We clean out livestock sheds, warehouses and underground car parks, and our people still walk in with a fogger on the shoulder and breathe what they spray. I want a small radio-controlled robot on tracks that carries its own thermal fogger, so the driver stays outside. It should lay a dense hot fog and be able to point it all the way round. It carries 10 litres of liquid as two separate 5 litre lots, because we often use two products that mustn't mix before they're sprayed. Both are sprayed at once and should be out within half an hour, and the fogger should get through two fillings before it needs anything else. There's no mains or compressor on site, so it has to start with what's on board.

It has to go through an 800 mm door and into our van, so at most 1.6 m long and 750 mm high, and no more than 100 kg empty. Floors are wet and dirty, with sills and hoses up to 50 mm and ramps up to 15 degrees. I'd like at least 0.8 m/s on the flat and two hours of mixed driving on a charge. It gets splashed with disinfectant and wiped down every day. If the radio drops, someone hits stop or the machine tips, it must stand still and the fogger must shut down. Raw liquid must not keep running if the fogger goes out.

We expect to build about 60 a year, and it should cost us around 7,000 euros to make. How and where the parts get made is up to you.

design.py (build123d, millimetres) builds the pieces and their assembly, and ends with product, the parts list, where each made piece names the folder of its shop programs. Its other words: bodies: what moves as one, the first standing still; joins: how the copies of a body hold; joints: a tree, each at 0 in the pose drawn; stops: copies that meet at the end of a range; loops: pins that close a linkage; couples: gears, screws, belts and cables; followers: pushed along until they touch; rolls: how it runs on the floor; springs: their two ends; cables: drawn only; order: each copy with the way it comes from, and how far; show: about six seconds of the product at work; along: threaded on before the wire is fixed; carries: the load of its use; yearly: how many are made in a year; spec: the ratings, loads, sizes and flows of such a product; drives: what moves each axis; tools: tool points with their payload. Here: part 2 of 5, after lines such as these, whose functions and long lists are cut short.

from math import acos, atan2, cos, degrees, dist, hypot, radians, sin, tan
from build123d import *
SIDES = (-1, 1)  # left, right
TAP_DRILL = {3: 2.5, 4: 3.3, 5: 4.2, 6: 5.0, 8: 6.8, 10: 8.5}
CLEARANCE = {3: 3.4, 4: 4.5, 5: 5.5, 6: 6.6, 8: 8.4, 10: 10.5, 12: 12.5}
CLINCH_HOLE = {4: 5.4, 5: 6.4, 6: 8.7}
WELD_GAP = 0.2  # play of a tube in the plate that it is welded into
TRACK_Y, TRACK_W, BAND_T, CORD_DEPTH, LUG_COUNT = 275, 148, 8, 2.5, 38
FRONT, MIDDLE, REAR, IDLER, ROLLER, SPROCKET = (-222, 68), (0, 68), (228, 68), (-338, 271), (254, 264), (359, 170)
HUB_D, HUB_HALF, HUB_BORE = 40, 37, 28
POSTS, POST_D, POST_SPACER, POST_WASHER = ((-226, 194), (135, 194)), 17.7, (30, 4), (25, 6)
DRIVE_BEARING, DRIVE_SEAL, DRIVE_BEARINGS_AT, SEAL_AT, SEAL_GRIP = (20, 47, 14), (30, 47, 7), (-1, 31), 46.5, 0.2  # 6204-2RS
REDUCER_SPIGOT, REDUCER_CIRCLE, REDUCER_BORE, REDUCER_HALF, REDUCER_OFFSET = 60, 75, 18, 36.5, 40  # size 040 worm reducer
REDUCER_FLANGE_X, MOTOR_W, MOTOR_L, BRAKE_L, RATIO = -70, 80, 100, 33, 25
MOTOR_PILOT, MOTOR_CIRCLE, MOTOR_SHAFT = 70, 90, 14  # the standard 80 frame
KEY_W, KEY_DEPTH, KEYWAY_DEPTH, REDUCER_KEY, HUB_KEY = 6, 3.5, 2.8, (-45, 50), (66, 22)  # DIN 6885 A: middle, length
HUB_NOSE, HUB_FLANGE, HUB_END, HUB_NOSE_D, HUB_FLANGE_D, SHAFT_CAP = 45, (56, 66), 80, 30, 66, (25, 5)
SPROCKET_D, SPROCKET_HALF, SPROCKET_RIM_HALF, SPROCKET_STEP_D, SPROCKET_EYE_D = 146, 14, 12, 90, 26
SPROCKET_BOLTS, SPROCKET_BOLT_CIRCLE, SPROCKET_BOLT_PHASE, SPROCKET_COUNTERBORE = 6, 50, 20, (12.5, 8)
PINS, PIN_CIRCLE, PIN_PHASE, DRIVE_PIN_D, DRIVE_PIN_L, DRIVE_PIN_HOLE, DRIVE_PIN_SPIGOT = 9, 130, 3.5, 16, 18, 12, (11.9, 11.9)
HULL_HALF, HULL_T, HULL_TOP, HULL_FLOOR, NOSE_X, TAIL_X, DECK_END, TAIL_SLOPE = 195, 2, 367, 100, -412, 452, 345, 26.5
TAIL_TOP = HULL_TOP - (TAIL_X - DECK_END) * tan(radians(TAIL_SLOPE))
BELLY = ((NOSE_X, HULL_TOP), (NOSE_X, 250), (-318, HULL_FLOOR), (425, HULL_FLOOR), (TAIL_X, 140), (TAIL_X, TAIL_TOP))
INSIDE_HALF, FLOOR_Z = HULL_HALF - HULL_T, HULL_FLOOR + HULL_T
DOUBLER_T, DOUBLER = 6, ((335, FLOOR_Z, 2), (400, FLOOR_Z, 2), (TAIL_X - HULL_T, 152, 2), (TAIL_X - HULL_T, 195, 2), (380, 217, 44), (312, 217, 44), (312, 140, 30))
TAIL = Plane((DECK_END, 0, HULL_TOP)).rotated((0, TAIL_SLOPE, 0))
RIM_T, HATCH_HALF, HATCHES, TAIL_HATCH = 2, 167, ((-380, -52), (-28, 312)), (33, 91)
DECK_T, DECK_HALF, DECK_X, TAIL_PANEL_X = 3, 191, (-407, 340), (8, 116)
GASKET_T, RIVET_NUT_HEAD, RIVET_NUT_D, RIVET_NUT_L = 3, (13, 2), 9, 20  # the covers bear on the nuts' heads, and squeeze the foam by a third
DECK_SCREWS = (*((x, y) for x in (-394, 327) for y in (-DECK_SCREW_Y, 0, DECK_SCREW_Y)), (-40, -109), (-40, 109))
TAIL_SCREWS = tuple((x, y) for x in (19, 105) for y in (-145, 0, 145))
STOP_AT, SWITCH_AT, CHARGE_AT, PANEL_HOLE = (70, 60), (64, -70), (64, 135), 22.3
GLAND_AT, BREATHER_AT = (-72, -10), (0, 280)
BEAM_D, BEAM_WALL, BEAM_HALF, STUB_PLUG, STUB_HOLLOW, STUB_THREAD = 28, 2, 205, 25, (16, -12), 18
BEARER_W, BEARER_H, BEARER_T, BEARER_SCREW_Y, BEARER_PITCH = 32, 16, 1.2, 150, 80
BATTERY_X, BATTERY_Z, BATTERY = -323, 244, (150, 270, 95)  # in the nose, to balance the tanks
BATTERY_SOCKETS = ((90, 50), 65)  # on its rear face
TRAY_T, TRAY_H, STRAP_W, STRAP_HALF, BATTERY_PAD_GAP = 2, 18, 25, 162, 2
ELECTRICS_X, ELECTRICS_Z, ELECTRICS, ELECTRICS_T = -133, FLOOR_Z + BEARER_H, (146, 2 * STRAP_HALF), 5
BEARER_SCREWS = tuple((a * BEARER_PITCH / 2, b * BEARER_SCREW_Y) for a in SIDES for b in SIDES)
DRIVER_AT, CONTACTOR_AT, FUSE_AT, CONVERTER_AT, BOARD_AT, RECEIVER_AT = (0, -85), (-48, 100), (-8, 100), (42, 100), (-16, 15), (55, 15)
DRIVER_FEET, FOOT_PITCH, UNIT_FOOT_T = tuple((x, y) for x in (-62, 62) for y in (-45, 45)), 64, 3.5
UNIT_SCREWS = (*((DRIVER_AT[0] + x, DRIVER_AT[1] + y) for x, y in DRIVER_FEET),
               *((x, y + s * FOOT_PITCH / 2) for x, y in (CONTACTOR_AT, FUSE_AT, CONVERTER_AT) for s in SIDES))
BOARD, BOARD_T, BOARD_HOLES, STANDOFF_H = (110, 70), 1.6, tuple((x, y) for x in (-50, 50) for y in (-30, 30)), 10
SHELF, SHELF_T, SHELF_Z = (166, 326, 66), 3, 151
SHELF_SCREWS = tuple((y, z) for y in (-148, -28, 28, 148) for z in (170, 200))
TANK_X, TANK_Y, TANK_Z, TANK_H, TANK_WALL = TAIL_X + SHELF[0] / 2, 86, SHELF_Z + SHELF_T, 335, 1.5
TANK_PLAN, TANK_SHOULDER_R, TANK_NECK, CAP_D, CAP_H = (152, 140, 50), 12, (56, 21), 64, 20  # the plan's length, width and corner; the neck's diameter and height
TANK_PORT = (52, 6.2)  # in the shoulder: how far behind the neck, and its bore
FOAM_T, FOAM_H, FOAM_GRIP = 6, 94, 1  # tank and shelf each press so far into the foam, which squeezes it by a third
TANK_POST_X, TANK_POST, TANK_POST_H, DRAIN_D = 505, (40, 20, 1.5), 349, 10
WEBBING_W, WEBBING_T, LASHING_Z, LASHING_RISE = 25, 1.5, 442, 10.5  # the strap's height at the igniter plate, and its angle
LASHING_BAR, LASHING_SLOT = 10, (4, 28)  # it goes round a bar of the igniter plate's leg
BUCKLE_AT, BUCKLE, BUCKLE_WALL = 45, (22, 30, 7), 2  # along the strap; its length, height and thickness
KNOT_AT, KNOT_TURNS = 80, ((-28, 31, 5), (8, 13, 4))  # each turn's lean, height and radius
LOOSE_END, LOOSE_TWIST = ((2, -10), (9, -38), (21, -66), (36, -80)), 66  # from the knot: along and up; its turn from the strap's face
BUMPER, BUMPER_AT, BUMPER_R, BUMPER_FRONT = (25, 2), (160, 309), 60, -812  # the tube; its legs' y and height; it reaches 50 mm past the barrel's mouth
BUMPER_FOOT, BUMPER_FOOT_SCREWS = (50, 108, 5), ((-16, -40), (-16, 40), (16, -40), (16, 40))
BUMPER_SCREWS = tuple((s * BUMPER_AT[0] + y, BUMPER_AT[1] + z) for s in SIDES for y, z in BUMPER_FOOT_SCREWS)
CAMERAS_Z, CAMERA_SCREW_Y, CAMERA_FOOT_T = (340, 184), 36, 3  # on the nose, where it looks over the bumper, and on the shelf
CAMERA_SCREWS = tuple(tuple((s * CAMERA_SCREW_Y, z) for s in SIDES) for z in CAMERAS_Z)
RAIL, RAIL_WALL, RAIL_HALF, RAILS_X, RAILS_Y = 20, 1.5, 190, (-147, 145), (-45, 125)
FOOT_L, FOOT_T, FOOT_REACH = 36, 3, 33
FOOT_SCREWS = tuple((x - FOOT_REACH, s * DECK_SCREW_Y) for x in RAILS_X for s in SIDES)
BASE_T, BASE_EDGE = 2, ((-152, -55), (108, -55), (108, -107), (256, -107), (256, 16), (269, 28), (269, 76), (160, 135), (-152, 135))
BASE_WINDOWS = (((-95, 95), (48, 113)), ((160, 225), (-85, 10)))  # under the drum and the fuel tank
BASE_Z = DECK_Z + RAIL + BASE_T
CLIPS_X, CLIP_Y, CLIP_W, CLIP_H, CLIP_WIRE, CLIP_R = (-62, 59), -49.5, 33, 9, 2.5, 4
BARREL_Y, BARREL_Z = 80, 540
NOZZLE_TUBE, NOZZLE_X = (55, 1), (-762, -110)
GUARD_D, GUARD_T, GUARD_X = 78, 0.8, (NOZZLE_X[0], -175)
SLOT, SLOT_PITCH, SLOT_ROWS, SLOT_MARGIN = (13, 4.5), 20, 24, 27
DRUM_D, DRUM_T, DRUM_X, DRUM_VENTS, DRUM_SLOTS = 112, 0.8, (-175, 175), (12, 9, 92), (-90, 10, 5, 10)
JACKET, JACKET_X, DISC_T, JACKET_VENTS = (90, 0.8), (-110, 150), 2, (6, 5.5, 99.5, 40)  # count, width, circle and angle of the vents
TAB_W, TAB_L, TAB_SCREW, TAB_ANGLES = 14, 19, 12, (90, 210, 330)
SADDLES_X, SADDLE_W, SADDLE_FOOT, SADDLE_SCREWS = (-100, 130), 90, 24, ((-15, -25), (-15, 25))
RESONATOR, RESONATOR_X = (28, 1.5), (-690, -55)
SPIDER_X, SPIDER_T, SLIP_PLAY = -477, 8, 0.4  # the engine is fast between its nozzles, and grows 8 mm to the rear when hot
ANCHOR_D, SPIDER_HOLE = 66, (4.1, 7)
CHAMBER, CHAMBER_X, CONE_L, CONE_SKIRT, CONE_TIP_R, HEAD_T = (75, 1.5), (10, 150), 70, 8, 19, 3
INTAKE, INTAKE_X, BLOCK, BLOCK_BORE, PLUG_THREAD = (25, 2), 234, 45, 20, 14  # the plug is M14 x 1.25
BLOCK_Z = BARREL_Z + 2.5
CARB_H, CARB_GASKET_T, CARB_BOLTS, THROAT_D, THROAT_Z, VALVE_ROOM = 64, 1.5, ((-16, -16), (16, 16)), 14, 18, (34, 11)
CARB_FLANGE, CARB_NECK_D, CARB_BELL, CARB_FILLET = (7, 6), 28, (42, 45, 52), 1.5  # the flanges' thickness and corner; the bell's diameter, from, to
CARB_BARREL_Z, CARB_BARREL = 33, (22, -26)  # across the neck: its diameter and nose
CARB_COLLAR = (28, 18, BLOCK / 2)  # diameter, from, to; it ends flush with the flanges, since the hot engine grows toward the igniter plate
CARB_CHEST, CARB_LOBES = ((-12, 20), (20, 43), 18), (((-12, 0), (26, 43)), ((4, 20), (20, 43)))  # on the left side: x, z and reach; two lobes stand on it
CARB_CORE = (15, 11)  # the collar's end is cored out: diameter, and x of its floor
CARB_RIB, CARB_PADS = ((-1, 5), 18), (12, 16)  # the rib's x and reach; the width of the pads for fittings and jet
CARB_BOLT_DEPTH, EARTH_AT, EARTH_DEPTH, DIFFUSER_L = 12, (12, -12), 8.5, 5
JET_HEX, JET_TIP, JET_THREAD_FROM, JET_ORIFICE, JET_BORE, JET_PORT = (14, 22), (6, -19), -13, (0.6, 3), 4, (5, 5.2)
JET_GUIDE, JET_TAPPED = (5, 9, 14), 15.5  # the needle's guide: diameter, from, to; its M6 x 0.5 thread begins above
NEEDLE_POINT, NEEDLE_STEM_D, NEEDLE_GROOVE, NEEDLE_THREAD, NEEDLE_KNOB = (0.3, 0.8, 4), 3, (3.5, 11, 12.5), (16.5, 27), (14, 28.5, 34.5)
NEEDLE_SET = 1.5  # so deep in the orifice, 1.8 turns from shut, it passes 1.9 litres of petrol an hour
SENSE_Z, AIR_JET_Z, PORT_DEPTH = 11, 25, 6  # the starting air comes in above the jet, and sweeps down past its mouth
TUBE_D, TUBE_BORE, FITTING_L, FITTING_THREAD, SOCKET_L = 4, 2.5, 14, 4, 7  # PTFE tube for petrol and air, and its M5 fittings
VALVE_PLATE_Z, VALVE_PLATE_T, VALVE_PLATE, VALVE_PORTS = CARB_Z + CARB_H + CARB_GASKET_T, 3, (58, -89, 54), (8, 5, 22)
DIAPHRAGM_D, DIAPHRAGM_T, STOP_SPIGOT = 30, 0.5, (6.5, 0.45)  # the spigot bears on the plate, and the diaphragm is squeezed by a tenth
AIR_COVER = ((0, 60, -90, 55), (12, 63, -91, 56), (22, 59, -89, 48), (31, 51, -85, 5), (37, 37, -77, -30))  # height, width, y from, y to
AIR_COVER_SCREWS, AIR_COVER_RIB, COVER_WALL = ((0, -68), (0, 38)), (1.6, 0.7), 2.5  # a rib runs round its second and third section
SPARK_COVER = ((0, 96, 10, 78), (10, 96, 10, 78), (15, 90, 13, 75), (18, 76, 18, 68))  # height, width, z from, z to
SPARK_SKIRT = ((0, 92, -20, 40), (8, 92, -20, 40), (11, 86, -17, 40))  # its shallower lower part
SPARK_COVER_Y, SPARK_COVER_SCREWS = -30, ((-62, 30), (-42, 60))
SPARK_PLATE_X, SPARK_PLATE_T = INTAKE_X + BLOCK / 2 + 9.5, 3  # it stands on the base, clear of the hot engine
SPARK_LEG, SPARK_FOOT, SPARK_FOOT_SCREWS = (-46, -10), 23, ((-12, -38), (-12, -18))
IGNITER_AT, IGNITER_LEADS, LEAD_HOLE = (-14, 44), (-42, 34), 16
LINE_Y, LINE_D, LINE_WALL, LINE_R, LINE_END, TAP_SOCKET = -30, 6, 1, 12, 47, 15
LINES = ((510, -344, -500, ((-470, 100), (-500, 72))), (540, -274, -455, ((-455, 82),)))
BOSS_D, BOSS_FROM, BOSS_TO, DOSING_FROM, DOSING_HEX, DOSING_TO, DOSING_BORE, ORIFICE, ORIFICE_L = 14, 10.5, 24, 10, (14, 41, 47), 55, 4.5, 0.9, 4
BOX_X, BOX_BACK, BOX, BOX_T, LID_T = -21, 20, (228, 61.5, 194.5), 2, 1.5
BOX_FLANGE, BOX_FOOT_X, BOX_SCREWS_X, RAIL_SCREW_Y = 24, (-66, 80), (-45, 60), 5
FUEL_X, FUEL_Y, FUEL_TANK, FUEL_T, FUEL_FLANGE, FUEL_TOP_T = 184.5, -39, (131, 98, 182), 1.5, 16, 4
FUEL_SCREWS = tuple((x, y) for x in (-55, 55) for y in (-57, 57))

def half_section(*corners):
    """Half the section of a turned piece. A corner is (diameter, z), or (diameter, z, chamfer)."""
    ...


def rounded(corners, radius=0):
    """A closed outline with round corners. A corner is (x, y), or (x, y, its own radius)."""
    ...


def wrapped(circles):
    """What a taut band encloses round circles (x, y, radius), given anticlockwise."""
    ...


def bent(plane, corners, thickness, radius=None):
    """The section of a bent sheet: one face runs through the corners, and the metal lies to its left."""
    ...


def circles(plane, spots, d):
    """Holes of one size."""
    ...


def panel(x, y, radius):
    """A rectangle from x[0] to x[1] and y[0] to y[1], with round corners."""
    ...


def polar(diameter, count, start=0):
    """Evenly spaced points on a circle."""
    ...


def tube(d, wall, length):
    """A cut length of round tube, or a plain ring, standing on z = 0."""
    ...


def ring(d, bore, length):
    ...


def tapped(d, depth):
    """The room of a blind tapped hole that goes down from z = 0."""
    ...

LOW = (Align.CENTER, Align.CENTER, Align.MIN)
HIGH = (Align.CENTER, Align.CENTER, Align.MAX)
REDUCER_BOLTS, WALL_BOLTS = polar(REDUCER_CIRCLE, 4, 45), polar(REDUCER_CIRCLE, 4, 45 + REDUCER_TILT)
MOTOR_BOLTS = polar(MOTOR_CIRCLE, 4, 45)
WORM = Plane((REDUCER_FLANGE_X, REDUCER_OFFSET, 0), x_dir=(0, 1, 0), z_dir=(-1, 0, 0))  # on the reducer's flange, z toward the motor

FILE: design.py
def make_sprocket_hub():
    bore, spigot = DRIVE_BEARING[0], HUB_NOSE_D - 0.05
    with BuildPart() as hub:
        revolve(half_section((bore, HUB_NOSE, 0.5), (HUB_NOSE_D, HUB_NOSE, 1), (HUB_NOSE_D, HUB_FLANGE[0]), (HUB_FLANGE_D, HUB_FLANGE[0], 1),
                             (HUB_FLANGE_D, HUB_FLANGE[1], 0.5), (spigot, HUB_FLANGE[1]), (spigot, HUB_END, 1), (bore, HUB_END, 0.5)), Axis.Z)
        Box(bore / 2 + KEYWAY_DEPTH, KEY_W, 2 * HUB_END, align=(Align.MIN, Align.CENTER, Align.MIN), mode=Mode.SUBTRACT)
        with Locations(polar(SPROCKET_BOLT_CIRCLE, SPROCKET_BOLTS, SPROCKET_BOLT_PHASE)):
            Hole(6 / 2, HUB_END)
    return hub.part


def make_shaft_cap():
    return ring(SHAFT_CAP[0], CLEARANCE[8], SHAFT_CAP[1])


def make_sprocket():
    half, rim, step = SPROCKET_HALF, SPROCKET_RIM_HALF, (SPROCKET_HALF + SPROCKET_RIM_HALF) / 2
    with BuildPart() as sprocket:
        revolve(half_section((HUB_NOSE_D, -half, 1), (HUB_FLANGE_D, -half), (HUB_FLANGE_D, -rim), (SPROCKET_D, -rim, 0.5), (SPROCKET_D, rim, 0.5),
                             (SPROCKET_STEP_D, rim), (SPROCKET_STEP_D, step), (HUB_FLANGE_D, step), (HUB_FLANGE_D, half), (SPROCKET_EYE_D, half, 0.5),
                             (SPROCKET_EYE_D, 0.5), (HUB_NOSE_D, 0.5)), Axis.Z)
        with PolarLocations(PIN_CIRCLE / 2, PINS):
            Hole(DRIVE_PIN_HOLE / 2)
        with Locations([(x, y, half) for x, y in polar(SPROCKET_BOLT_CIRCLE, SPROCKET_BOLTS, SPROCKET_BOLT_PHASE)]):
            CounterBoreHole(CLEARANCE[6] / 2, SPROCKET_COUNTERBORE[0] / 2, SPROCKET_COUNTERBORE[1])
    return sprocket.part


def drive_pin(bore):
    """One half of a tooth; its shoulder lies on the sprocket at z = 0. The screw draws two spigots together, steel on steel."""
    spigot, depth = DRIVE_PIN_SPIGOT
    with BuildPart() as pin:
        revolve(half_section((bore, -depth), (spigot, -depth, 0.5), (spigot, 0), (DRIVE_PIN_D, 0, 0.3), (DRIVE_PIN_D, DRIVE_PIN_L, 1), (bore, DRIVE_PIN_L)), Axis.Z)
    return pin.part


def make_outer_drive_pin():
    return drive_pin(CLEARANCE[8])


def make_inner_drive_pin():  # tapped M8
    return drive_pin(8)


def make_reducer_case():
    with BuildPart() as case:
        extrude(panel((-50, 50), (-50, 71), 14), amount=REDUCER_HALF - 3, both=True)
        Cylinder(44, 2 * REDUCER_HALF)
        Cylinder(REDUCER_SPIGOT / 2 - 0.05, 2 * REDUCER_HALF + 5)
        extrude(circles(WORM, [(0, 0)], 58), amount=-25)
        with BuildSketch(WORM):
            RectangleRounded(MOTOR_W, MOTOR_W, 6)
        extrude(amount=-10)
        Cylinder(31.5, 18.2, mode=Mode.SUBTRACT)
        Hole(30.1 / 2)
        for d, depth in ((MOTOR_PILOT + 0.1, 3.5), (22.1, 36.1), (17.1, 105.1)):
            extrude(circles(WORM, [(0, 0)], d), amount=-depth, mode=Mode.SUBTRACT)
        extrude(circles(WORM.offset(-25.9), [(0, 0)], 30.1), amount=-10.2, mode=Mode.SUBTRACT)
        extrude(circles(WORM, MOTOR_BOLTS, 5), amount=-10, mode=Mode.SUBTRACT)
        with Locations([(x, y, s * REDUCER_HALF) for x, y in REDUCER_BOLTS for s in SIDES]):
            Hole(6 / 2, 12)
    return case.part


def make_reducer_wheel():
    with BuildPart() as output:
        Cylinder(30 / 2, 2 * REDUCER_HALF + 5)
        Cylinder(31, 18)
        Hole(REDUCER_BORE / 2)
        Box(REDUCER_BORE / 2 + KEYWAY_DEPTH, KEY_W, 100, align=(Align.MIN, Align.CENTER, Align.CENTER), mode=Mode.SUBTRACT)
    return output.part


def make_reducer_worm():
    with BuildPart() as worm:
        revolve(half_section((MOTOR_SHAFT, -5), (22, -5), (22, -26), (30, -26), (30, -36), (17, -36), (17, -105), (0, -105), (0, -32), (MOTOR_SHAFT, -32)), Axis.Z)
        with Locations((0, 0, -5)):
            Box(MOTOR_SHAFT / 2 + 2.3, 5, 25, align=(Align.MIN, Align.CENTER, Align.MAX), mode=Mode.SUBTRACT)
    return worm.part


def make_motor_stator():
    with BuildPart() as stator:
        with BuildSketch():
            Rectangle(MOTOR_W, MOTOR_W)
            chamfer(vertices(), 24)
        extrude(amount=MOTOR_L)
        with BuildSketch():
            RectangleRounded(MOTOR_W, MOTOR_W, 6)
        extrude(amount=8)
        Cylinder(MOTOR_PILOT / 2, 3, align=HIGH)
        with Locations((MOTOR_W / 2, 0, MOTOR_L - 25)):  # sockets for the power and Hall plugs
            Box(16, 40, 24)
        revolve(half_section((0, -3), (MOTOR_SHAFT + 0.1, -3), (MOTOR_SHAFT + 0.1, 11.9), (41, 11.9), (41, 88.1), (11.1, 88.1), (11.1, MOTOR_L), (0, MOTOR_L)), Axis.Z,
                mode=Mode.SUBTRACT)
        with Locations(MOTOR_BOLTS):
            Hole(CLEARANCE[5] / 2)
    return stator.part


def make_motor_rotor():
    shaft = MOTOR_SHAFT - 0.03
    with BuildPart() as rotor:
        revolve(half_section((0, -30), (shaft, -30, 0.5), (shaft, 12), (40, 12), (40, 88), (11, 88), (11, MOTOR_L + 25), (0, MOTOR_L + 25)), Axis.Z)
        with Locations((0, 0, -8)):
            Box(MOTOR_SHAFT / 2 + 2, 5, 20, align=(Align.MIN, Align.CENTER, Align.MAX))
    return rotor.part


def make_motor_brake():
    with BuildPart() as brake:
        revolve(half_section((11.2, 0), (72, 0), (72, BRAKE_L, 3), (0, BRAKE_L), (0, 27), (11.2, 27)), Axis.Z)
    return brake.part


# ---------------------------------------------------------------- hull

TAIL_WALL = Plane.YZ.offset(TAIL_X)


def make_belly():
    with BuildPart() as belly:
        extrude(bent(Plane.XZ, BELLY, HULL_T), amount=INSIDE_HALF, both=True)
        for spots, d in ((SHELF_SCREWS, CLINCH_HOLE[6]), ([BREATHER_AT], 12.2)):
            extrude(circles(TAIL_WALL, spots, d), amount=-HULL_T, mode=Mode.SUBTRACT)
        for spots, d in ((BUMPER_SCREWS, CLINCH_HOLE[6]), (CAMERA_SCREWS[0], CLINCH_HOLE[4])):
            extrude(circles(Plane.YZ.offset(NOSE_X), spots, d), amount=HULL_T, mode=Mode.SUBTRACT)
    return belly.part


def make_hull_side():
    with BuildPart() as side:
        with BuildSketch():
            add(rounded(((*BELLY[0], 0.5), *BELLY[1:-1], (*BELLY[-1], 0.5), (DECK_END, HULL_TOP, 2 * RIM_T)), 2 * HULL_T))
            add(circles(Plane.XY, POSTS, BEAM_D + WELD_GAP), mode=Mode.SUBTRACT)
            with Locations(SPROCKET):
                Circle((REDUCER_SPIGOT + WELD_GAP) / 2, mode=Mode.SUBTRACT)
                add(circles(Plane.XY, WALL_BOLTS, CLEARANCE[6]), mode=Mode.SUBTRACT)
        extrude(amount=HULL_T)
    return side.part


def make_doubler():  # leads the track's pull into floor and tail wall
    with BuildPart() as doubler:
        with BuildSketch():
            add(rounded(DOUBLER))
            with Locations(SPROCKET):
                Circle((REDUCER_SPIGOT + WELD_GAP) / 2, mode=Mode.SUBTRACT)
                add(circles(Plane.XY, WALL_BOLTS, CLEARANCE[6]), mode=Mode.SUBTRACT)
        extrude(amount=DOUBLER_T)
    return doubler.part


def make_rim():  # carries deck and tail panel
    end = (TAIL_X - HULL_T, TAIL_TOP + HULL_T * tan(radians(TAIL_SLOPE)))
    deck = Plane.XY.offset(HULL_TOP)
    with BuildPart() as rim:
        extrude(bent(Plane.XZ, (end, (DECK_END, HULL_TOP), (NOSE_X + HULL_T, HULL_TOP)), RIM_T), amount=INSIDE_HALF, both=True)
        for plane, hatch in ((deck, HATCHES[0]), (deck, HATCHES[1]), (TAIL, TAIL_HATCH)):
            extrude(plane * panel(hatch, (-HATCH_HALF, HATCH_HALF), 2), amount=-RIM_T, mode=Mode.SUBTRACT)
        for plane, spots in ((deck, DECK_SCREWS + FOOT_SCREWS), (TAIL, TAIL_SCREWS)):
            extrude(circles(plane, spots, RIVET_NUT_D + 0.1), amount=-RIM_T, mode=Mode.SUBTRACT)
    return rim.part


def make_cross_beam():
    return tube(BEAM_D, BEAM_WALL, 2 * BEAM_HALF)


def make_stub():  # the carrier's inner plate bears on its collar at z = 0
    plug, collar, end = BEAM_D - 2 * BEAM_WALL - WELD_GAP, BEAM_HALF - (TRACK_Y - HUB_HALF), 2 * HUB_HALF - 0.5
    floor = end - STUB_THREAD
    with BuildPart() as stub:
        revolve(half_section((0, STUB_HOLLOW[1]), (STUB_HOLLOW[0], STUB_HOLLOW[1]), (STUB_HOLLOW[0], collar - STUB_PLUG), (plug, collar - STUB_PLUG, 1),
                             (plug, collar), (BEAM_D, collar, 1), (BEAM_D, 0, 0.5), (POST_D, 0), (POST_D, end, 1),
                             (10, end), (10, floor), (TAP_DRILL[10], floor), (TAP_DRILL[10], floor - 4), (0, floor - 4)), Axis.Z)
    return stub.part


def make_bearer():
    half = BEARER_W / 2
    with BuildPart() as bearer:
        extrude(bent(Plane.XZ, ((half, -BEARER_H), (half, 0), (-half, 0), (-half, -BEARER_H)), BEARER_T), amount=INSIDE_HALF, both=True)
        with Locations([(0, s * BEARER_SCREW_Y) for s in SIDES]):
            Hole(CLINCH_HOLE[6] / 2)
    return bearer.part


def hatch_cover(x, holes, openings, thickness):
    with BuildPart() as cover:
        with BuildSketch():
            add(panel(x, (-DECK_HALF, DECK_HALF), 5))
            for spots, d in holes:
                add(circles(Plane.XY, spots, d), mode=Mode.SUBTRACT)
            for opening in openings:
                add(panel(opening, (-HATCH_HALF, HATCH_HALF), 5), mode=Mode.SUBTRACT)
        extrude(amount=thickness)
    return cover.part


def make_deck():
    return hatch_cover(DECK_X, ((DECK_SCREWS + FOOT_SCREWS, CLEARANCE[6]), ([GLAND_AT], 16.2)), (), DECK_T)


def make_deck_gasket():
    return hatch_cover(DECK_X, ((DECK_SCREWS + FOOT_SCREWS, RIVET_NUT_HEAD[0] + 0.6),), HATCHES, GASKET_T)


def make_tail_panel():
    return hatch_cover(TAIL_PANEL_X, ((TAIL_SCREWS, CLEARANCE[6]), ((STOP_AT, SWITCH_AT, CHARGE_AT), PANEL_HOLE)), (), DECK_T)


def make_tail_gasket():
    return hatch_cover(TAIL_PANEL_X, ((TAIL_SCREWS, RIVET_NUT_HEAD[0] + 0.6),), (TAIL_HATCH,), GASKET_T)


def make_shelf():
    x, h = SHELF[0] / 2, SHELF[2]
    with BuildPart() as shelf:
        extrude(bent(Plane.XZ, ((-x, h), (-x, 0), (x, 0), (x, h)), SHELF_T), amount=SHELF[1] / 2 - SHELF_T, both=True)
        extrude(circles(Plane.YZ.offset(-x), [(u, z - SHELF_Z) for u, z in SHELF_SCREWS], CLEARANCE[6]), amount=SHELF_T, mode=Mode.SUBTRACT)
        extrude(circles(Plane.YZ.offset(x), [(u, z - SHELF_Z) for u, z in CAMERA_SCREWS[1]], CLINCH_HOLE[4]), amount=-SHELF_T, mode=Mode.SUBTRACT)
        with Locations((0, 0), (TANK_POST_X - TANK_X, 0)):  # shelf and post drain here
            Hole(DRAIN_D / 2)
    return shelf.part


def make_shelf_end():  # welded all round, it leads a blow on the shelf's tip into the hull
    x, h = SHELF[0] / 2, SHELF[2]
    with BuildPart() as end:
        extrude(rounded(((-x, 0, 2 * SHELF_T), (x, 0, 2 * SHELF_T), (x, h), (-x, h)), 1), amount=SHELF_T)
    return end.part


def make_bumper():  # its legs end on their feet at x = 0
    (d, wall), y = BUMPER, BUMPER_AT[0]
    front = BUMPER_FRONT + d / 2 - NOSE_X + BUMPER_FOOT[2]
    with BuildPart() as bumper:
        with BuildLine():
            FilletPolyline((0, -y), (front, -y), (front, y), (0, y), radius=BUMPER_R)
        with BuildSketch(Plane((0, -y, 0), z_dir=(-1, 0, 0))):
            Circle(d / 2)
            Circle(d / 2 - wall, mode=Mode.SUBTRACT)
        sweep()
    return bumper.part


def make_bumper_foot():  # spans the nose wall, and leads a push into its edges
    wide, high, thick = BUMPER_FOOT
    with BuildPart() as foot:
        with BuildSketch():
            RectangleRounded(wide, high, 5)
        extrude(amount=thick)
        with Locations(BUMPER_FOOT_SCREWS):
            Hole(CLEARANCE[6] / 2)
    return foot.part


def tank_plan(grow=0):
    length, width, corner = TANK_PLAN
    with BuildSketch() as plan:
        RectangleRounded(length + 2 * grow, width + 2 * grow, corner + grow)
    return plan.sketch


def make_tank():
    neck, high = TANK_NECK
    with BuildPart() as tank:
        for wall, mode in ((0, Mode.ADD), (TANK_WALL, Mode.SUBTRACT)):
            with BuildPart(mode=mode) as skin:
                extrude(Pos(0, 0, wall) * tank_plan(-wall), amount=TANK_H - 2 * wall)
                fillet(skin.edges().filter_by(Plane.XY), TANK_SHOULDER_R - wall)
                extrude(circles(Plane.XY.offset(TANK_H - wall), [(0, 0)], neck - 4 * wall), amount=high + wall)
        with Locations((TANK_PORT[0], 0, TANK_H)):
            Hole(TANK_PORT[1] / 2, depth=2 * TANK_WALL)
    return tank.part


def make_tank_cap():
    with BuildPart() as cap:
        revolve(half_section((TANK_NECK[0], 3 - CAP_H), (CAP_D, 3 - CAP_H), (CAP_D, 3), (0, 3), (0, 0), (TANK_NECK[0], 0)), Axis.Z)
        fillet(cap.edges().filter_by(GeomType.CIRCLE).sort_by(Axis.Z)[-1], 2.5)
        with PolarLocations(CAP_D / 2 + 1, 24):  # flutes for the hand
            Cylinder(2, 2 * CAP_H, mode=Mode.SUBTRACT)
        Hole(0.5)  # breather
    return cap.part


def make_tank_collar():
    with BuildPart() as collar:
        with BuildSketch():
            add(tank_plan(FOAM_T - FOAM_GRIP))
            add(tank_plan(-FOAM_GRIP), mode=Mode.SUBTRACT)
        extrude(amount=FOAM_H)
    return collar.part


def make_tank_post():  # stands between the tanks, whose necks are lashed to it
    length, width, wall = TANK_POST
    with BuildPart() as post:
        with BuildSketch():
            RectangleRounded(length, width, wall)
            Rectangle(length - 2 * wall, width - 2 * wall, mode=Mode.SUBTRACT)
        extrude(amount=TANK_POST_H)
    return post.part


def lashing_corners():
    """What the strap goes round, anticlockwise from above: the edge of the igniter plate's leg, three corners of the post, and the slot in that leg."""
    x, y, (length, width, r) = SPARK_PLATE_X + SPARK_PLATE_T / 2, BARREL_Y + SPARK_LEG[0], TANK_POST
    post = [(TANK_POST_X + a * (length / 2 - r), b * (width / 2 - r), r) for a, b in ((-1, -1), (1, -1), (1, 1))]
    return [(x, y, SPARK_PLATE_T / 2), *post, (x, y + LASHING_BAR, SPARK_PLATE_T / 2)]


def lashing_run(along):
    """A plane on the outer face of the strap's left run: x along the run, y up, z outward."""
    (x0, y0, r), (x1, y1, _) = lashing_corners()[:2]
    way, out = Vector(x1 - x0, y1 - y0, (x1 - x0) * tan(radians(LASHING_RISE))).normalized(), Vector(y1 - y0, x0 - x1).normalized()
    return Plane(Vector(x0, y0, LASHING_Z) + out * (r + WEBBING_T) + way * along, x_dir=way, z_dir=out)


def webbing_loop(corners):
    """The section of a strap that is drawn taut round circles."""
    with BuildSketch() as loop:
        add(wrapped([(x, y, r + WEBBING_T) for x, y, r in corners]))
        add(wrapped(corners), mode=Mode.SUBTRACT)
    return loop.sketch


def make_tank_strap():  # a loop from the fogger round the post; beyond the buckle its end is knotted and hangs down
    corners, knot = lashing_corners(), lashing_run(KNOT_AT)
    slope = Plane((*corners[0][:2], LASHING_Z)).rotated((0, -LASHING_RISE, 0))
    with BuildPart() as strap:
        extrude(webbing_loop(corners), amount=2 * LASHING_Z)
        split(bisect_by=slope.offset(WEBBING_W / 2), keep=Keep.BOTTOM)
        split(bisect_by=slope.offset(-WEBBING_W / 2))
        with Locations(lashing_run(BUCKLE_AT - BUCKLE[0] / 2)):
            Box(KNOT_AT - BUCKLE_AT + BUCKLE[0] / 2, WEBBING_W - 1, 2 * WEBBING_T - 0.2, align=(Align.MIN, Align.CENTER, Align.CENTER))
        for lean, high, radius in KNOT_TURNS:
            turn = knot * Rot(0, 0, lean) * Rot(0, 90, 0)
            extrude(turn * webbing_loop([(0, -WEBBING_W / 2, WEBBING_T + 0.5), (0, high, radius)]), amount=WEBBING_W / 2, both=True)
        hanging = Plane(knot.origin, x_dir=(1, 0, 0), z_dir=(0, -1, 0))
        extrude(bent(hanging, LOOSE_END, WEBBING_T, 20), amount=WEBBING_W / 2, both=True, dir=(cos(radians(LOOSE_TWIST)), sin(radians(LOOSE_TWIST)), 0))
    return strap.part


def make_strap_buckle():
    long, high, thick = BUCKLE
    with BuildPart() as buckle:
        with BuildSketch(Plane.YZ):
            RectangleRounded(high, thick, BUCKLE_WALL)
            Rectangle(high - 2 * BUCKLE_WALL, thick - 2 * BUCKLE_WALL, mode=Mode.SUBTRACT)
        extrude(amount=long / 2, both=True)
        with BuildSketch():
            with Locations((1, 0)):
                RectangleRounded(long - 9, high - 4 * BUCKLE_WALL, 1)
        extrude(amount=thick, mode=Mode.SUBTRACT)
    return buckle.part


# ---------------------------------------------------------------- electrics in the hull

def make_battery_tray():
    half = BATTERY[0] / 2 + 2 * TRAY_T
    with BuildPart() as tray:
        extrude(bent(Plane.XZ, ((-half, TRAY_H), (-half, 0), (half, 0), (half, TRAY_H)), TRAY_T), amount=STRAP_HALF, both=True)
        with Locations(BEARER_SCREWS):
            Hole(CLEARANCE[6] / 2)
    return tray.part


def make_battery_strap():
    half, high = BATTERY[1] / 2 + TRAY_T + 0.3, BATTERY[2] + BATTERY_PAD_GAP
    with BuildPart() as strap:
        extrude(bent(Plane.YZ, ((-STRAP_HALF, 0), (-half, 0), (-half, high), (half, high), (half, 0), (STRAP_HALF, 0)), TRAY_T), amount=STRAP_W / 2, both=True)
        with Locations([(0, s * BEARER_SCREW_Y) for s in SIDES]):
            Hole(CLEARANCE[6] / 2)
    return strap.part


def make_battery_pad():
    with BuildPart() as pad:
        Box(STRAP_W - 2, BATTERY[1] - 20, GASKET_T, align=HIGH)
    return pad.part


def make_battery():
    with BuildPart() as battery:
        Box(*BATTERY, align=LOW)
        fillet(battery.edges().filter_by(Axis.Z), 8)
        with Locations([(BATTERY[0] / 2, y, BATTERY_SOCKETS[1]) for y in BATTERY_SOCKETS[0]]):  # keyed power and charge sockets
            Box(12, 22, 12, align=(Align.MIN, Align.CENTER, Align.CENTER))
    return battery.part


def make_electrics_plate():
    with BuildPart() as plate:
        with BuildSketch():
            RectangleRounded(*ELECTRICS, 5)
        extrude(amount=ELECTRICS_T)
        for spots, d in ((BEARER_SCREWS, CLEARANCE[6]), (UNIT_SCREWS, 4), ([(BOARD_AT[0] + x, BOARD_AT[1] + y) for x, y in BOARD_HOLES], 3)):
            with Locations(spots):
                Hole(d / 2)
    return plate.part


def make_control_board():
    with BuildPart() as board:
        with BuildSketch():
            Rectangle(*BOARD)
        extrude(amount=BOARD_T)
        with Locations(BOARD_HOLES):
            Hole(3.2 / 2)
    return board.part


def make_standoff():
    with BuildPart() as standoff:
        with BuildSketch():
            RegularPolygon(5.5 / 2, 6, major_radius=False)
        extrude(amount=STANDOFF_H)
        Cylinder(3 / 2, 4, align=HIGH)
        with Locations((0, 0, STANDOFF_H)):
            Hole(3 / 2, 7)
    return standoff.part


def make_motor_driver():
    with BuildPart() as driver:
        Box(136, 110, UNIT_FOOT_T, align=LOW)
        Box(108, 110, 30, align=LOW)
        with Locations((0, 0, 30)):
            with GridLocations(1, 10, 1, 11):
                Box(80, 3, 10, align=LOW)
            with GridLocations(96, 1, 2, 1):  # supply and signal plugs at the front, motor plugs at the rear
                Box(12, 90, 10, align=LOW)
        with Locations(DRIVER_FEET):
            Hole(CLEARANCE[4] / 2)
    return driver.part


def footed_unit(width, height, round_body=False, poles=(0,)):
    """A sealed unit on a foot with two screw holes, and two rows of terminals on top."""
    with BuildPart() as unit:
        with BuildSketch():
            RectangleRounded(min(width, 30), FOOT_PITCH + 12, 5)
        extrude(amount=UNIT_FOOT_T)
        with BuildSketch():
            if round_body:
                Circle(width / 2)
            else:
                RectangleRounded(width, FOOT_PITCH - 14, 3)
        extrude(amount=height)
        with Locations([(x, s * 12, height) for x in poles for s in SIDES]):
            Cylinder(3, 8, align=LOW)
        with Locations([(0, s * FOOT_PITCH / 2) for s in SIDES]):
            Hole(CLEARANCE[4] / 2)
    return unit.part


def make_contactor():
    return footed_unit(42, 56, round_body=True)


def make_fuse_holder():
    return footed_unit(24, 24)


def make_converter():
    return footed_unit(56, 30, poles=(-10, 10))


def make_receiver():
    with BuildPart() as receiver:
        Box(26, 46, 15, align=LOW)
        fillet(receiver.edges().filter_by(Axis.Z), 3)
    return receiver.part


def make_camera():  # looks toward z
    with BuildPart() as camera:
        with BuildSketch():
            RectangleRounded(2 * CAMERA_SCREW_Y + 14, 20, 5)
        extrude(amount=CAMERA_FOOT_T)
        with BuildSketch():
            RectangleRounded(60, 44, 8)
        extrude(amount=32)
        with Locations((0, 0, 32)):
            Cylinder(11, 4, align=LOW)
        with Locations([(s * CAMERA_SCREW_Y, 0) for s in SIDES]):
            Hole(CLEARANCE[4] / 2)
    return camera.part


def make_stop_button():
    with BuildPart() as button:
        revolve(half_section((0, -42), (20, -42), (20, -12), (22, -12), (22, 0), (27, 0), (27, 5), (14, 5), (14, 16), (29, 18), (29, 25, 3), (0, 26)), Axis.Z)
    return button.part


def make_main_switch():
    with BuildPart() as switch:
        Box(56, 30, 12, align=LOW)
        fillet(switch.edges().filter_by(Axis.Z), 5)
        with Locations((0, 0, 12)):
            Box(34, 9, 7, align=LOW)
        Cylinder(22 / 2, 12, align=HIGH)
        Cylinder(20 / 2, 42, align=HIGH)
    return switch.part


def make_charge_socket():
    with BuildPart() as socket:
        revolve(half_section((0, -24), (18, -24), (18, -12), (22, -12), (22, 0), (27, 0), (27, 4, 1), (0, 4)), Axis.Z)
    return socket.part


def make_breather():
    with BuildPart() as breather:
        revolve(half_section((0, -10), (12, -10), (12, 0), (17, 0), (17, 6, 1.5), (0, 6)), Axis.Z)
    return breather.part


def make_gland():
    with BuildPart() as gland:
        revolve(half_section((9, -8), (16, -8), (16, 0), (15.2, 0), (15.2, 5.5), (21.2, 5.5), (21.2, 19), (15.2, 25), (9, 25)), Axis.Z)
        with BuildSketch():
            RegularPolygon(19 / 2, 6, major_radius=False)
            Circle(9 / 2, mode=Mode.SUBTRACT)
        extrude(amount=3.5)
    return gland.part


# ---------------------------------------------------------------- fogger frame

def square_tube(length):
    with BuildPart() as rail:
        with BuildSketch():
            RectangleRounded(RAIL, RAIL, RAIL_WALL)
            Rectangle(RAIL - 2 * RAIL_WALL, RAIL - 2 * RAIL_WALL, mode=Mode.SUBTRACT)
        extrude(amount=length)
    return rail.part

def make_cross_rail():
    return square_tube(2 * RAIL_HALF)


def make_long_rail():
    return square_tube(RAILS_X[1] - RAILS_X[0] - RAIL)


def make_rail_foot():
    front, back = FOOT_REACH - RAIL / 2 - FOOT_L, FOOT_REACH - RAIL / 2
    with BuildPart() as foot:
        extrude(rounded(((front, -RAIL / 2, 4), (back, -RAIL / 2, 0), (back, RAIL / 2, 0), (front, RAIL / 2, 4))), amount=FOOT_T)
        Hole(CLEARANCE[6] / 2)
    return foot.part


BASE_NUTS = (*((BOX_X + x, BOX_BACK + BOX_FLANGE / 2 + 2) for x in BOX_SCREWS_X), *((FUEL_X + x, FUEL_Y + y) for x, y in FUEL_SCREWS),
             *((SPARK_PLATE_X + x, BARREL_Y + y) for x, y in SPARK_FOOT_SCREWS))
SADDLE_BOLTS = tuple((at + x, BARREL_Y + y) for at in SADDLES_X for x, y in SADDLE_SCREWS)


def make_fogger_base():
    with BuildPart() as base:
        with BuildSketch():
            add(rounded(BASE_EDGE, 4))
            for x, y in BASE_WINDOWS:
                add(panel(x, y, 10), mode=Mode.SUBTRACT)
        extrude(amount=BASE_T)
        for spots, d in ((BASE_NUTS, CLINCH_HOLE[5]), (SADDLE_BOLTS, CLEARANCE[5]), ([GLAND_AT], 26),
                         ([(x + s * CLIP_W / 2, CLIP_Y) for x in CLIPS_X for s in SIDES], CLIP_WIRE + WELD_GAP)):
            with Locations(spots):
                Hole(d / 2)
    return base.part


def make_sign_clip():
    with BuildPart() as clip:
        with BuildLine(Plane.XZ):
            FilletPolyline((-CLIP_W / 2, -BASE_T), (-CLIP_W / 2, CLIP_H), (CLIP_W / 2, CLIP_H), (CLIP_W / 2, -BASE_T), radius=CLIP_R)
        with BuildSketch(Plane((-CLIP_W / 2, 0, -BASE_T))):
            Circle(CLIP_WIRE / 2)
        sweep()
    return clip.part


# ---------------------------------------------------------------- jackets; round pieces lie with z to the rear, x to the right and y up

def line_angle(k):
    """The way from the barrel's axis to liquid line k, in degrees from the round pieces' x."""
    return degrees(atan2(LINES[k][0] - BARREL_Z, LINE_Y - BARREL_Y)) % 360


def line_reach(k):
    return hypot(LINES[k][0] - BARREL_Z, LINE_Y - BARREL_Y)


def radial(angle, z):
    """A plane on the axis at z that looks outward at that angle; its x runs along the axis."""
    return Plane((0, 0, z), x_dir=(0, 0, 1), z_dir=(cos(radians(angle)), sin(radians(angle)), 0))


def nozzle_planes(start):
    return [radial(line_angle(k), line[2] - start) for k, line in enumerate(LINES)]


def pierced_tube(size, x, hole):
    with BuildPart() as pipe:
        add(tube(*size, x[1] - x[0]))
        with BuildSketch(*nozzle_planes(x[0])):
            Circle(hole / 2)
        extrude(amount=size[0], mode=Mode.SUBTRACT)
    return pipe.part


def make_nozzle_tube():
    with BuildPart() as pipe:
        add(pierced_tube(NOZZLE_TUBE, NOZZLE_X, BOSS_D))
        with BuildSketch(*(radial(angle, SPIDER_X - NOZZLE_X[0]) for angle in TAB_ANGLES)):
            Circle(CLEARANCE[4] / 2)
        extrude(amount=NOZZLE_TUBE[0], mode=Mode.SUBTRACT)
    return pipe.part


def guard_slots():
    """(angle, z) of the guard's slots: staggered rows, none on the seam below or at the dosing nozzles."""
    length, slots = GUARD_X[1] - GUARD_X[0], []
    for row in range(1, SLOT_ROWS):
        angle, first = row * 360 / SLOT_ROWS - 90, SLOT_MARGIN + row % 2 * SLOT_PITCH / 2
        for z in (first + k * SLOT_PITCH for k in range(int((length - SLOT_MARGIN - first) / SLOT_PITCH) + 1)):
            if all(abs(angle - line_angle(k)) > 20 or abs(z + GUARD_X[0] - line[2]) > 18 for k, line in enumerate(LINES)):
                slots.append((angle, z))
    return slots


def drum_slots():
    first, count, rows, step = DRUM_SLOTS
    return [(90 + (row - rows // 2) * step, first - DRUM_X[0] + (k + row % 2 / 2) * SLOT_PITCH) for row in range(rows) for k in range(count)]


GUARD_SCREWS_Z = (TAB_SCREW, GUARD_X[1] - GUARD_X[0] - TAB_L - 3 + TAB_SCREW)
GUARD_HOLES = (*((a, z, CLEARANCE[4]) for z in GUARD_SCREWS_Z for a in TAB_ANGLES),
               *((line_angle(k), line[2] - GUARD_X[0], 18) for k, line in enumerate(LINES)))
DRUM_HOLES = tuple((a, DRUM_X[1] - DRUM_X[0] - TAB_SCREW, CLEARANCE[4]) for a in TAB_ANGLES)


def rolled_shell(d, thickness, length, slots, holes):
    with BuildPart() as shell:
        add(tube(d, thickness, length))
        with BuildSketch(*(radial(*slot).offset(d / 2 - 3) for slot in slots)):
            SlotOverall(*SLOT)
        for angle, z, hole in holes:
            with BuildSketch(radial(angle, z).offset(d / 2 - 3)):
                Circle(hole / 2)
        extrude(amount=4, mode=Mode.SUBTRACT, clean=False)
    return shell.part


def make_barrel_guard():
    return rolled_shell(GUARD_D, GUARD_T, GUARD_X[1] - GUARD_X[0], guard_slots(), GUARD_HOLES)


def make_drum():
    return rolled_shell(DRUM_D, DRUM_T, DRUM_X[1] - DRUM_X[0], drum_slots(), DRUM_HOLES)


def tab_radius(bore):
    """To the outer face of a flat tab that just enters a round shell."""
    return round((bore ** 2 - TAB_W ** 2) ** 0.5 / 2 - 0.05, 1)


def tabbed_disc(shell_bore, hole):
    """A disc with three tabs for clinch nuts, to which a shell is screwed."""
    reach = tab_radius(shell_bore)
    root = reach - 2 * DISC_T - 1.5
    with BuildPart() as disc:
        with BuildSketch():
            Circle((shell_bore - WELD_GAP) / 2)
            Circle((hole + WELD_GAP) / 2, mode=Mode.SUBTRACT)
            with PolarLocations(root, 3, TAB_ANGLES[0]):
                Rectangle(20, TAB_W + 2 * DISC_T, align=(Align.MIN, Align.CENTER), mode=Mode.SUBTRACT)
        extrude(amount=DISC_T)
        for angle in TAB_ANGLES:
            extrude(bent(Plane.XZ.rotated((0, 0, angle)), ((root, 0), (reach, 0), (reach, TAB_L)), DISC_T), amount=TAB_W / 2, both=True)
            extrude(circles(radial(angle, TAB_SCREW), [(0, 0)], CLINCH_HOLE[4]), amount=reach, mode=Mode.SUBTRACT)
    return disc.part


def make_guard_ring():
    return tabbed_disc(GUARD_D - 2 * GUARD_T, NOZZLE_TUBE[0])


def make_drum_cap():  # the intake pipe slides in it
    return tabbed_disc(DRUM_D - 2 * DRUM_T, INTAKE[0] + SLIP_PLAY)


def make_drum_front():
    with BuildPart() as front:
        add(ring(DRUM_D - 2 * DRUM_T - WELD_GAP, NOZZLE_TUBE[0] + WELD_GAP, DISC_T))
        with PolarLocations(DRUM_VENTS[2] / 2, DRUM_VENTS[0]):  # cooling air enters here
            Hole(DRUM_VENTS[1] / 2)
    return front.part


def make_inner_jacket():
    return tube(*JACKET, JACKET_X[1] - JACKET_X[0])


def make_jacket_ring():  # the nozzle tube's second support in the drum
    count, width, circle, angle = JACKET_VENTS
    with BuildPart() as disc:
        add(ring(DRUM_D - 2 * DRUM_T - WELD_GAP, NOZZLE_TUBE[0] + WELD_GAP, DISC_T))
        with BuildSketch():
            with BuildLine(mode=Mode.PRIVATE):
                vent = CenterArc((0, 0), circle / 2, 0, angle)
            for k in range(count):  # the cooling air passes here
                SlotArc(vent, width, rotation=k * 360 / count)
        extrude(amount=DISC_T, mode=Mode.SUBTRACT)
    return disc.part


def anchor_blank():
    return ring(ANCHOR_D, NOZZLE_TUBE[0] + WELD_GAP, SPIDER_T)


def make_anchor_ring():  # the spider's screws tighten here, on the air-cooled tube
    with BuildPart() as anchor:
        add(anchor_blank())
        with BuildSketch(*(radial(angle, SPIDER_T / 2) for angle in TAB_ANGLES)):
            Circle(4 / 2)
        extrude(amount=ANCHOR_D, mode=Mode.SUBTRACT)
    return anchor.part


def make_saddle():
    height = BARREL_Z - BASE_Z
    with BuildPart() as saddle:
        extrude(bent(Plane.XZ, ((-SADDLE_FOOT, 0), (0, 0), (0, height - 40)), DISC_T), amount=SADDLE_W / 2, both=True)
        with BuildSketch(Plane.YZ):
            with Locations((0, height)):
                Circle(DRUM_D / 2)
            with Locations((0, 45)):
                Circle(25)
        extrude(amount=-DISC_T, mode=Mode.SUBTRACT)
        with Locations(SADDLE_SCREWS):
            Hole(CLEARANCE[5] / 2)
    return saddle.part


# ---------------------------------------------------------------- pulse jet

def make_resonator():
    return pierced_tube(RESONATOR, RESONATOR_X, BOSS_D)


def make_injection_boss():
    with BuildPart() as boss:
        revolve(half_section((8, BOSS_FROM), (BOSS_D - 0.1, BOSS_FROM, 0.5), (BOSS_D - 0.1, BOSS_TO, 0.3), (8, BOSS_TO)), Axis.Z)
    return boss.part


SPIDER_R = NOZZLE_TUBE[0] / 2 - NOZZLE_TUBE[1] - 0.2


def spider_blank():
    with BuildPart() as blank:
        with BuildSketch():
            Circle(RESONATOR[0] / 2 + 4)
            with PolarLocations(0, 3, TAB_ANGLES[0]):
                Rectangle(NOZZLE_TUBE[0] / 2, SPIDER_T, align=(Align.MIN, Align.CENTER))
            Circle(SPIDER_R, mode=Mode.INTERSECT)
            Circle((RESONATOR[0] + WELD_GAP) / 2, mode=Mode.SUBTRACT)
        extrude(amount=SPIDER_T)
    return blank.part


def make_spider():  # centres the resonator and anchors it; hot, it grows along the tips of its three screws
    with BuildPart() as spider:
        add(spider_blank())
        with Locations([radial(angle, SPIDER_T / 2).offset(SPIDER_R) for angle in TAB_ANGLES]):
            Hole(SPIDER_HOLE[0] / 2, SPIDER_HOLE[1])
    return spider.part


CONE = (((RESONATOR[0] + WELD_GAP) / 2, 0), (CONE_TIP_R, 0), (CHAMBER[0] / 2, CONE_L - CONE_SKIRT), (CHAMBER[0] / 2, CONE_L))


def make_chamber_cone():
    with BuildPart() as cone:
        revolve(bent(Plane.XZ, CONE, CHAMBER[1], 2 * CHAMBER[1]), Axis.Z)
    return cone.part


def make_chamber():
    return tube(*CHAMBER, CHAMBER_X[1] - CHAMBER_X[0])


def make_chamber_head():
    return ring(CHAMBER[0] - 2 * CHAMBER[1] - WELD_GAP, INTAKE[0] + WELD_GAP, HEAD_T)


INTAKE_FROM = CHAMBER_X[1] - 5


def make_intake_pipe():
    return tube(*INTAKE, INTAKE_X - BLOCK / 2 - INTAKE_FROM)


def make_intake_block():  # turns the intake upward and holds the spark plug
    half, low = BLOCK / 2, BARREL_Z - BLOCK_Z
    with BuildPart() as block:
        Box(BLOCK, BLOCK, BLOCK)
        extrude(circles(Plane.YZ.offset(-half), [(0, low)], BLOCK_BORE + 1), amount=half + 3, mode=Mode.SUBTRACT)
        extrude(circles(Plane.XY.offset(half), [(0, 0)], BLOCK_BORE), amount=low - half - 8, mode=Mode.SUBTRACT)
        extrude(circles(Plane.XZ, [(0, low)], PLUG_THREAD), amount=-half, mode=Mode.SUBTRACT)
        with Locations([(x, y, half) for x, y in CARB_BOLTS]):
            add(tapped(5, CARB_BOLT_DEPTH), mode=Mode.SUBTRACT)
        with Locations(Plane.XZ.offset(half) * Pos(*EARTH_AT)):
            add(tapped(4, EARTH_DEPTH), mode=Mode.SUBTRACT)
    return block.part


def make_spark_plug():
    with BuildPart() as plug:
        revolve(half_section((0, -15), (2.5, -15), (2.5, -12.7), (PLUG_THREAD, -12.7), (PLUG_THREAD, 0), (20, 0), (20, 8), (11, 8), (10, 34), (6, 34), (6, 42), (0, 42)),
                Axis.Z)
        with BuildSketch(Plane.XY.offset(8)):
            RegularPolygon(19 / 2, 6, major_radius=False)
        extrude(amount=7)
    return plug.part


def make_plug_cap():  # z as on the spark plug; the lead leaves toward y
    with BuildPart() as cap:
        revolve(half_section((10.2, 17), (16, 17), (16, 50, 2), (0, 50), (0, 42), (6, 42), (6, 34), (9.8, 34)), Axis.Z)
        extrude(circles(Plane.XZ.offset(-5), [(0, 44)], 10), amount=-17)
    return cap.part


def make_earth_tag():
    with BuildPart() as tag:
        with BuildSketch():
            Circle(8 / 2)
            Rectangle(4, 16, align=(Align.CENTER, Align.MAX))
        extrude(amount=0.8)
        extrude(circles(Plane.XZ.offset(11), [(0, 2)], 3.5), amount=5)
        Hole(4.3 / 2)
    return tag.part


def carburettor_core(end):
    d, floor = CARB_CORE
    with BuildPart() as core:
        extrude(circles(Plane.YZ.offset(floor), [(0, CARB_BARREL_Z)], d), amount=end - floor)
        fillet(core.edges().sort_by(Axis.X)[0], 3)
    return core.part


def carburettor_casting(stock=0):
    """The outside, with so much stock on the faces that are milled."""
    half, (flange, corner), (bell, bell_from, bell_to) = BLOCK / 2, CARB_FLANGE, CARB_BELL
    (barrel, nose), (collar, collar_from, collar_to), (chest_x, chest_z, chest), (rib_x, rib) = CARB_BARREL, CARB_COLLAR, CARB_CHEST, CARB_RIB
    neck, head = CARB_NECK_D / 2, CARB_H - flange
    with BuildPart() as casting:
        with BuildSketch(Plane.XY.offset(-stock), Plane.XY.offset(head)):
            RectangleRounded(BLOCK, BLOCK, corner)
        extrude(amount=flange + stock)
        with BuildSketch(Plane.XZ):
            add(rounded(((0, 1, 0), (neck + 4, 1, 0), (neck + 4, flange, 0), (neck, flange, 3), (neck, bell_from, 3), (bell / 2, bell_to, 3), (bell / 2, head, 1),
                         (half - 0.2, head, 0), (half - 0.2, head + 1, 0), (0, head + 1, 0))))
        revolve(axis=Axis.Z)
        with BuildSketch(Plane.XY.offset(CARB_BARREL_Z)):
            add(rounded(((nose - stock, 0, 0), (collar_to, 0, 0), (collar_to, collar / 2), (collar_from, collar / 2), (collar_from, barrel / 2, 1), (nose + 3, barrel / 2),
                         (nose - stock, barrel / 2 - 3 - stock, 0)), CARB_FILLET))
        revolve(axis=Axis((0, 0, CARB_BARREL_Z), (1, 0, 0)))
        for outline, reach in ((panel(chest_x, chest_z, 4), chest), *((panel(*lobe, 4), half) for lobe in CARB_LOBES),
                               (panel(rib_x, (chest_z[1] - 6, head), 2), rib)):
            with BuildPart() as lobe:
                extrude(Plane.XZ * outline, amount=reach)
                fillet(lobe.edges().group_by(Axis.Y)[0], CARB_FILLET)
        for width, top, way in zip(CARB_PADS, (AIR_JET_Z, THROAT_Z), (1, -1)):
            pad = rounded(((-width / 2, 0, 0), (width / 2, 0, 0), (width / 2, top + width / 2), (-width / 2, top + width / 2)), width / 2 - 1)
            extrude(Plane.XZ * pad, amount=way * (half + stock))
        add(carburettor_core(collar_to), mode=Mode.SUBTRACT)
    return casting.part


def make_carburettor():
    half, (room, depth) = BLOCK / 2, VALVE_ROOM
    with BuildPart() as body:
        add(carburettor_casting())
        revolve(half_section((0, 0), (BLOCK_BORE, 0), (BLOCK_BORE, DIFFUSER_L), (THROAT_D, DIFFUSER_L + (BLOCK_BORE - THROAT_D) / 2 * tan(radians(31))),
                             (THROAT_D, CARB_H - depth), (room, CARB_H - depth), (room, CARB_H), (0, CARB_H)), Axis.Z, mode=Mode.SUBTRACT)
        extrude(circles(Plane.XZ, [(0, THROAT_Z)], 8), amount=-half, mode=Mode.SUBTRACT)  # the jet
        for port, reach in ((Plane((0, -half, SENSE_Z), z_dir=(0, -1, 0)), half), (Plane((0, -half, AIR_JET_Z), z_dir=(0, -1, 0)), half),
                            (Plane((CARB_BARREL[1], 0, CARB_BARREL_Z), z_dir=(-1, 0, 0)), -CARB_BARREL[1])):  # to the pressure switch, from the pump, to the tank
            with Locations(port):
                CounterBoreHole(TAP_DRILL[5] / 2, 5 / 2, PORT_DEPTH, reach)
        with Locations(CARB_BOLTS):
            Hole(CLEARANCE[5] / 2)
    return body.part


def make_carburettor_gasket():
    with BuildPart() as gasket:
        with BuildSketch():
            RectangleRounded(BLOCK, BLOCK, CARB_FLANGE[1])
            Circle(VALVE_ROOM[0] / 2, mode=Mode.SUBTRACT)
            add(circles(Plane.XY, CARB_BOLTS, CLEARANCE[5]), mode=Mode.SUBTRACT)
        extrude(amount=CARB_GASKET_T)
    return gasket.part


def make_fuel_jet():  # the needle's seat, guide and thread in one body; its shoulder is at z = 0, and petrol enters from y
    (flats, high), (tip_d, tip), (orifice, length), (guide, guide_from, guide_to) = JET_HEX, JET_TIP, JET_ORIFICE, JET_GUIDE
    with BuildPart() as jet:
        revolve(half_section((orifice, tip), (tip_d, tip, 0.5), (tip_d, JET_THREAD_FROM), (8, JET_THREAD_FROM + 1), (8, -2), (6.2, -2), (6.2, 0), (flats + 3, 0),
                             (flats + 3, high), (6, high), (6, JET_TAPPED), (5.5, JET_TAPPED), (5.5, guide_to + 0.7), (guide, guide_to), (guide, guide_from),
                             (JET_BORE, guide_from), (JET_BORE, tip + length), (orifice, tip + length)), Axis.Z)
        with BuildSketch():
            RegularPolygon(flats / 2, 6, major_radius=False)
        extrude(amount=BLOCK, both=True, mode=Mode.INTERSECT)
        with Locations(Plane((0, flats / 2, JET_PORT[0]), z_dir=(0, 1, 0))):
            add(tapped(5, JET_PORT[1]), mode=Mode.SUBTRACT)
    return jet.part


def make_fuel_needle():  # its point meters the jet; z as on the jet, at the running setting
    (tip_d, root_d, taper), (groove, groove_from, groove_to), (start, end), (knob, knob_from, knob_to) = NEEDLE_POINT, NEEDLE_GROOVE, NEEDLE_THREAD, NEEDLE_KNOB
    tip, land = JET_TIP[1] + JET_ORIFICE[1] - NEEDLE_SET, JET_GUIDE[0] - 0.05
    with BuildPart() as needle:
        revolve(half_section((0, tip), (tip_d, tip), (root_d, tip + taper), (NEEDLE_STEM_D, tip + taper + 3), (NEEDLE_STEM_D, groove_from - 1), (land, groove_from - 1, 0.3),
                             (land, groove_from), (groove, groove_from), (groove, groove_to), (land, groove_to), (land, start), (6, start + 0.5), (6, end), (5.2, end),
                             (5.2, knob_from), (knob, knob_from, 0.5), (knob, knob_to, 0.5), (0, knob_to)), Axis.Z)
    return needle.part


def make_o_ring(bore, cord):
    with BuildPart() as seal:
        Torus((bore + cord) / 2, cord / 2)
    return seal.part


def make_valve_plate():  # the diaphragm's seat and the air cover's floor
    width, start, end = VALVE_PLATE
    with BuildPart() as plate:
        with BuildSketch():
            add(panel((-width / 2, width / 2), (start, end), 16))
            with Locations([(0, -34 - 10 * k) for k in range(3)]):  # air inlets
                SlotOverall(40, 6, mode=Mode.SUBTRACT)
        extrude(amount=VALVE_PLATE_T)
        for spots, d in ((polar(VALVE_PORTS[2], VALVE_PORTS[0]), VALVE_PORTS[1]), (((0, 0), *AIR_COVER_SCREWS), CLEARANCE[4]), (CARB_BOLTS, CLEARANCE[5])):
            with Locations(spots):
                Hole(d / 2)
    return plate.part


def make_diaphragm():
    return ring(DIAPHRAGM_D, STOP_SPIGOT[0] + 0.2, DIAPHRAGM_T)


def make_diaphragm_stop():  # its cone limits the diaphragm's lift
    spigot, high = STOP_SPIGOT
    with BuildPart() as stop:
        revolve(half_section((4, high), (spigot, high), (spigot, 0), (11, 0), (DIAPHRAGM_D - 2, -2), (DIAPHRAGM_D - 2, -3.5), (10, -3.5), (10, -8, 0.5), (4, -8)), Axis.Z)
    return stop.part


def crowned(rows, wall, middle=0):
    """The sections of a crowned cover, or with a wall those of the room under it."""
    heights = [0] + [row[0] - wall for row in rows[1:]]
    return [Pos(0, 0, z) * panel((middle + wall - width / 2, middle + width / 2 - wall), (start + wall, end - wall), 17 - wall)
            for z, (_, width, start, end) in zip(heights, rows)]


def crowned_cover(lobes, screws, middle=0, ribs=()):
    high, proud = AIR_COVER_RIB
    with BuildPart() as cover:
        for rows in lobes:
            loft(crowned(rows, 0, middle))
        for z, width, start, end in ribs:
            extrude(Pos(0, 0, z - high / 2) * panel((-width / 2 - proud, width / 2 + proud), (start - proud, end + proud), 17 + proud), amount=high)
        with BuildPart(mode=Mode.SUBTRACT):
            for rows in lobes:
                loft(crowned(rows, COVER_WALL, middle))
            extrude(circles(Plane.XY, screws, 10), amount=lobes[0][-1][0], mode=Mode.SUBTRACT)  # bosses
        extrude(circles(Plane.XY, screws, 3.3), amount=12, mode=Mode.SUBTRACT)
    return cover.part


def make_air_cover():
    return crowned_cover([AIR_COVER], AIR_COVER_SCREWS, ribs=AIR_COVER[1:3])


def make_igniter_cover():
    return crowned_cover([SPARK_COVER, SPARK_SKIRT], SPARK_COVER_SCREWS, SPARK_COVER_Y)


def make_igniter_plate():  # y is up from the barrel's axis; its leg ends in a foot on the base
    (_, width, _, top), bottom, floor = SPARK_COVER[0], SPARK_SKIRT[0][2], BASE_Z - BARREL_Z
    with BuildPart() as plate:
        extrude(panel((SPARK_COVER_Y - width / 2, SPARK_COVER_Y + width / 2), (bottom, top), 17), amount=SPARK_PLATE_T)
        extrude(bent(Plane.YZ.offset(SPARK_LEG[0]), ((bottom, SPARK_PLATE_T), (floor, SPARK_PLATE_T), (floor, -SPARK_FOOT)), SPARK_PLATE_T),
                amount=SPARK_LEG[1] - SPARK_LEG[0], dir=(1, 0, 0))
        for spots, d in ((SPARK_COVER_SCREWS, CLEARANCE[4]), ([IGNITER_LEADS], LEAD_HOLE)):
            with Locations(spots):
                Hole(d / 2)
        with BuildSketch():
            with Locations((SPARK_LEG[0] + LASHING_BAR + LASHING_SLOT[0] / 2, LASHING_Z - BARREL_Z)):
                RectangleRounded(*LASHING_SLOT, 1)
        extrude(amount=SPARK_PLATE_T, mode=Mode.SUBTRACT)
        extrude(circles(Plane.ZX.offset(floor), SPARK_FOOT_SCREWS, CLEARANCE[5]), amount=SPARK_PLATE_T, mode=Mode.SUBTRACT)
    return plate.part


def make_igniter():
    with BuildPart() as igniter:
        Box(22, 40, 14, align=LOW)
        fillet(igniter.edges().filter_by(Axis.Z), 3)
    return igniter.part


def make_fitting(bore=TUBE_BORE):
    """A compression fitting for the 4 mm tube, with an M5 thread below z = 0."""
    with BuildPart() as fitting:
        with BuildSketch(Plane.XY, Plane.XY.offset(FITTING_L - 5)):
            RegularPolygon(8 / 2, 6, major_radius=False)
        extrude(amount=5)
        Cylinder(7 / 2, FITTING_L, align=LOW)
        Cylinder(5 / 2, FITTING_THREAD, align=HIGH)
        Hole(bore / 2)
        with Locations((0, 0, FITTING_L)):
            Hole(TUBE_D / 2, SOCKET_L)
    return fitting.part
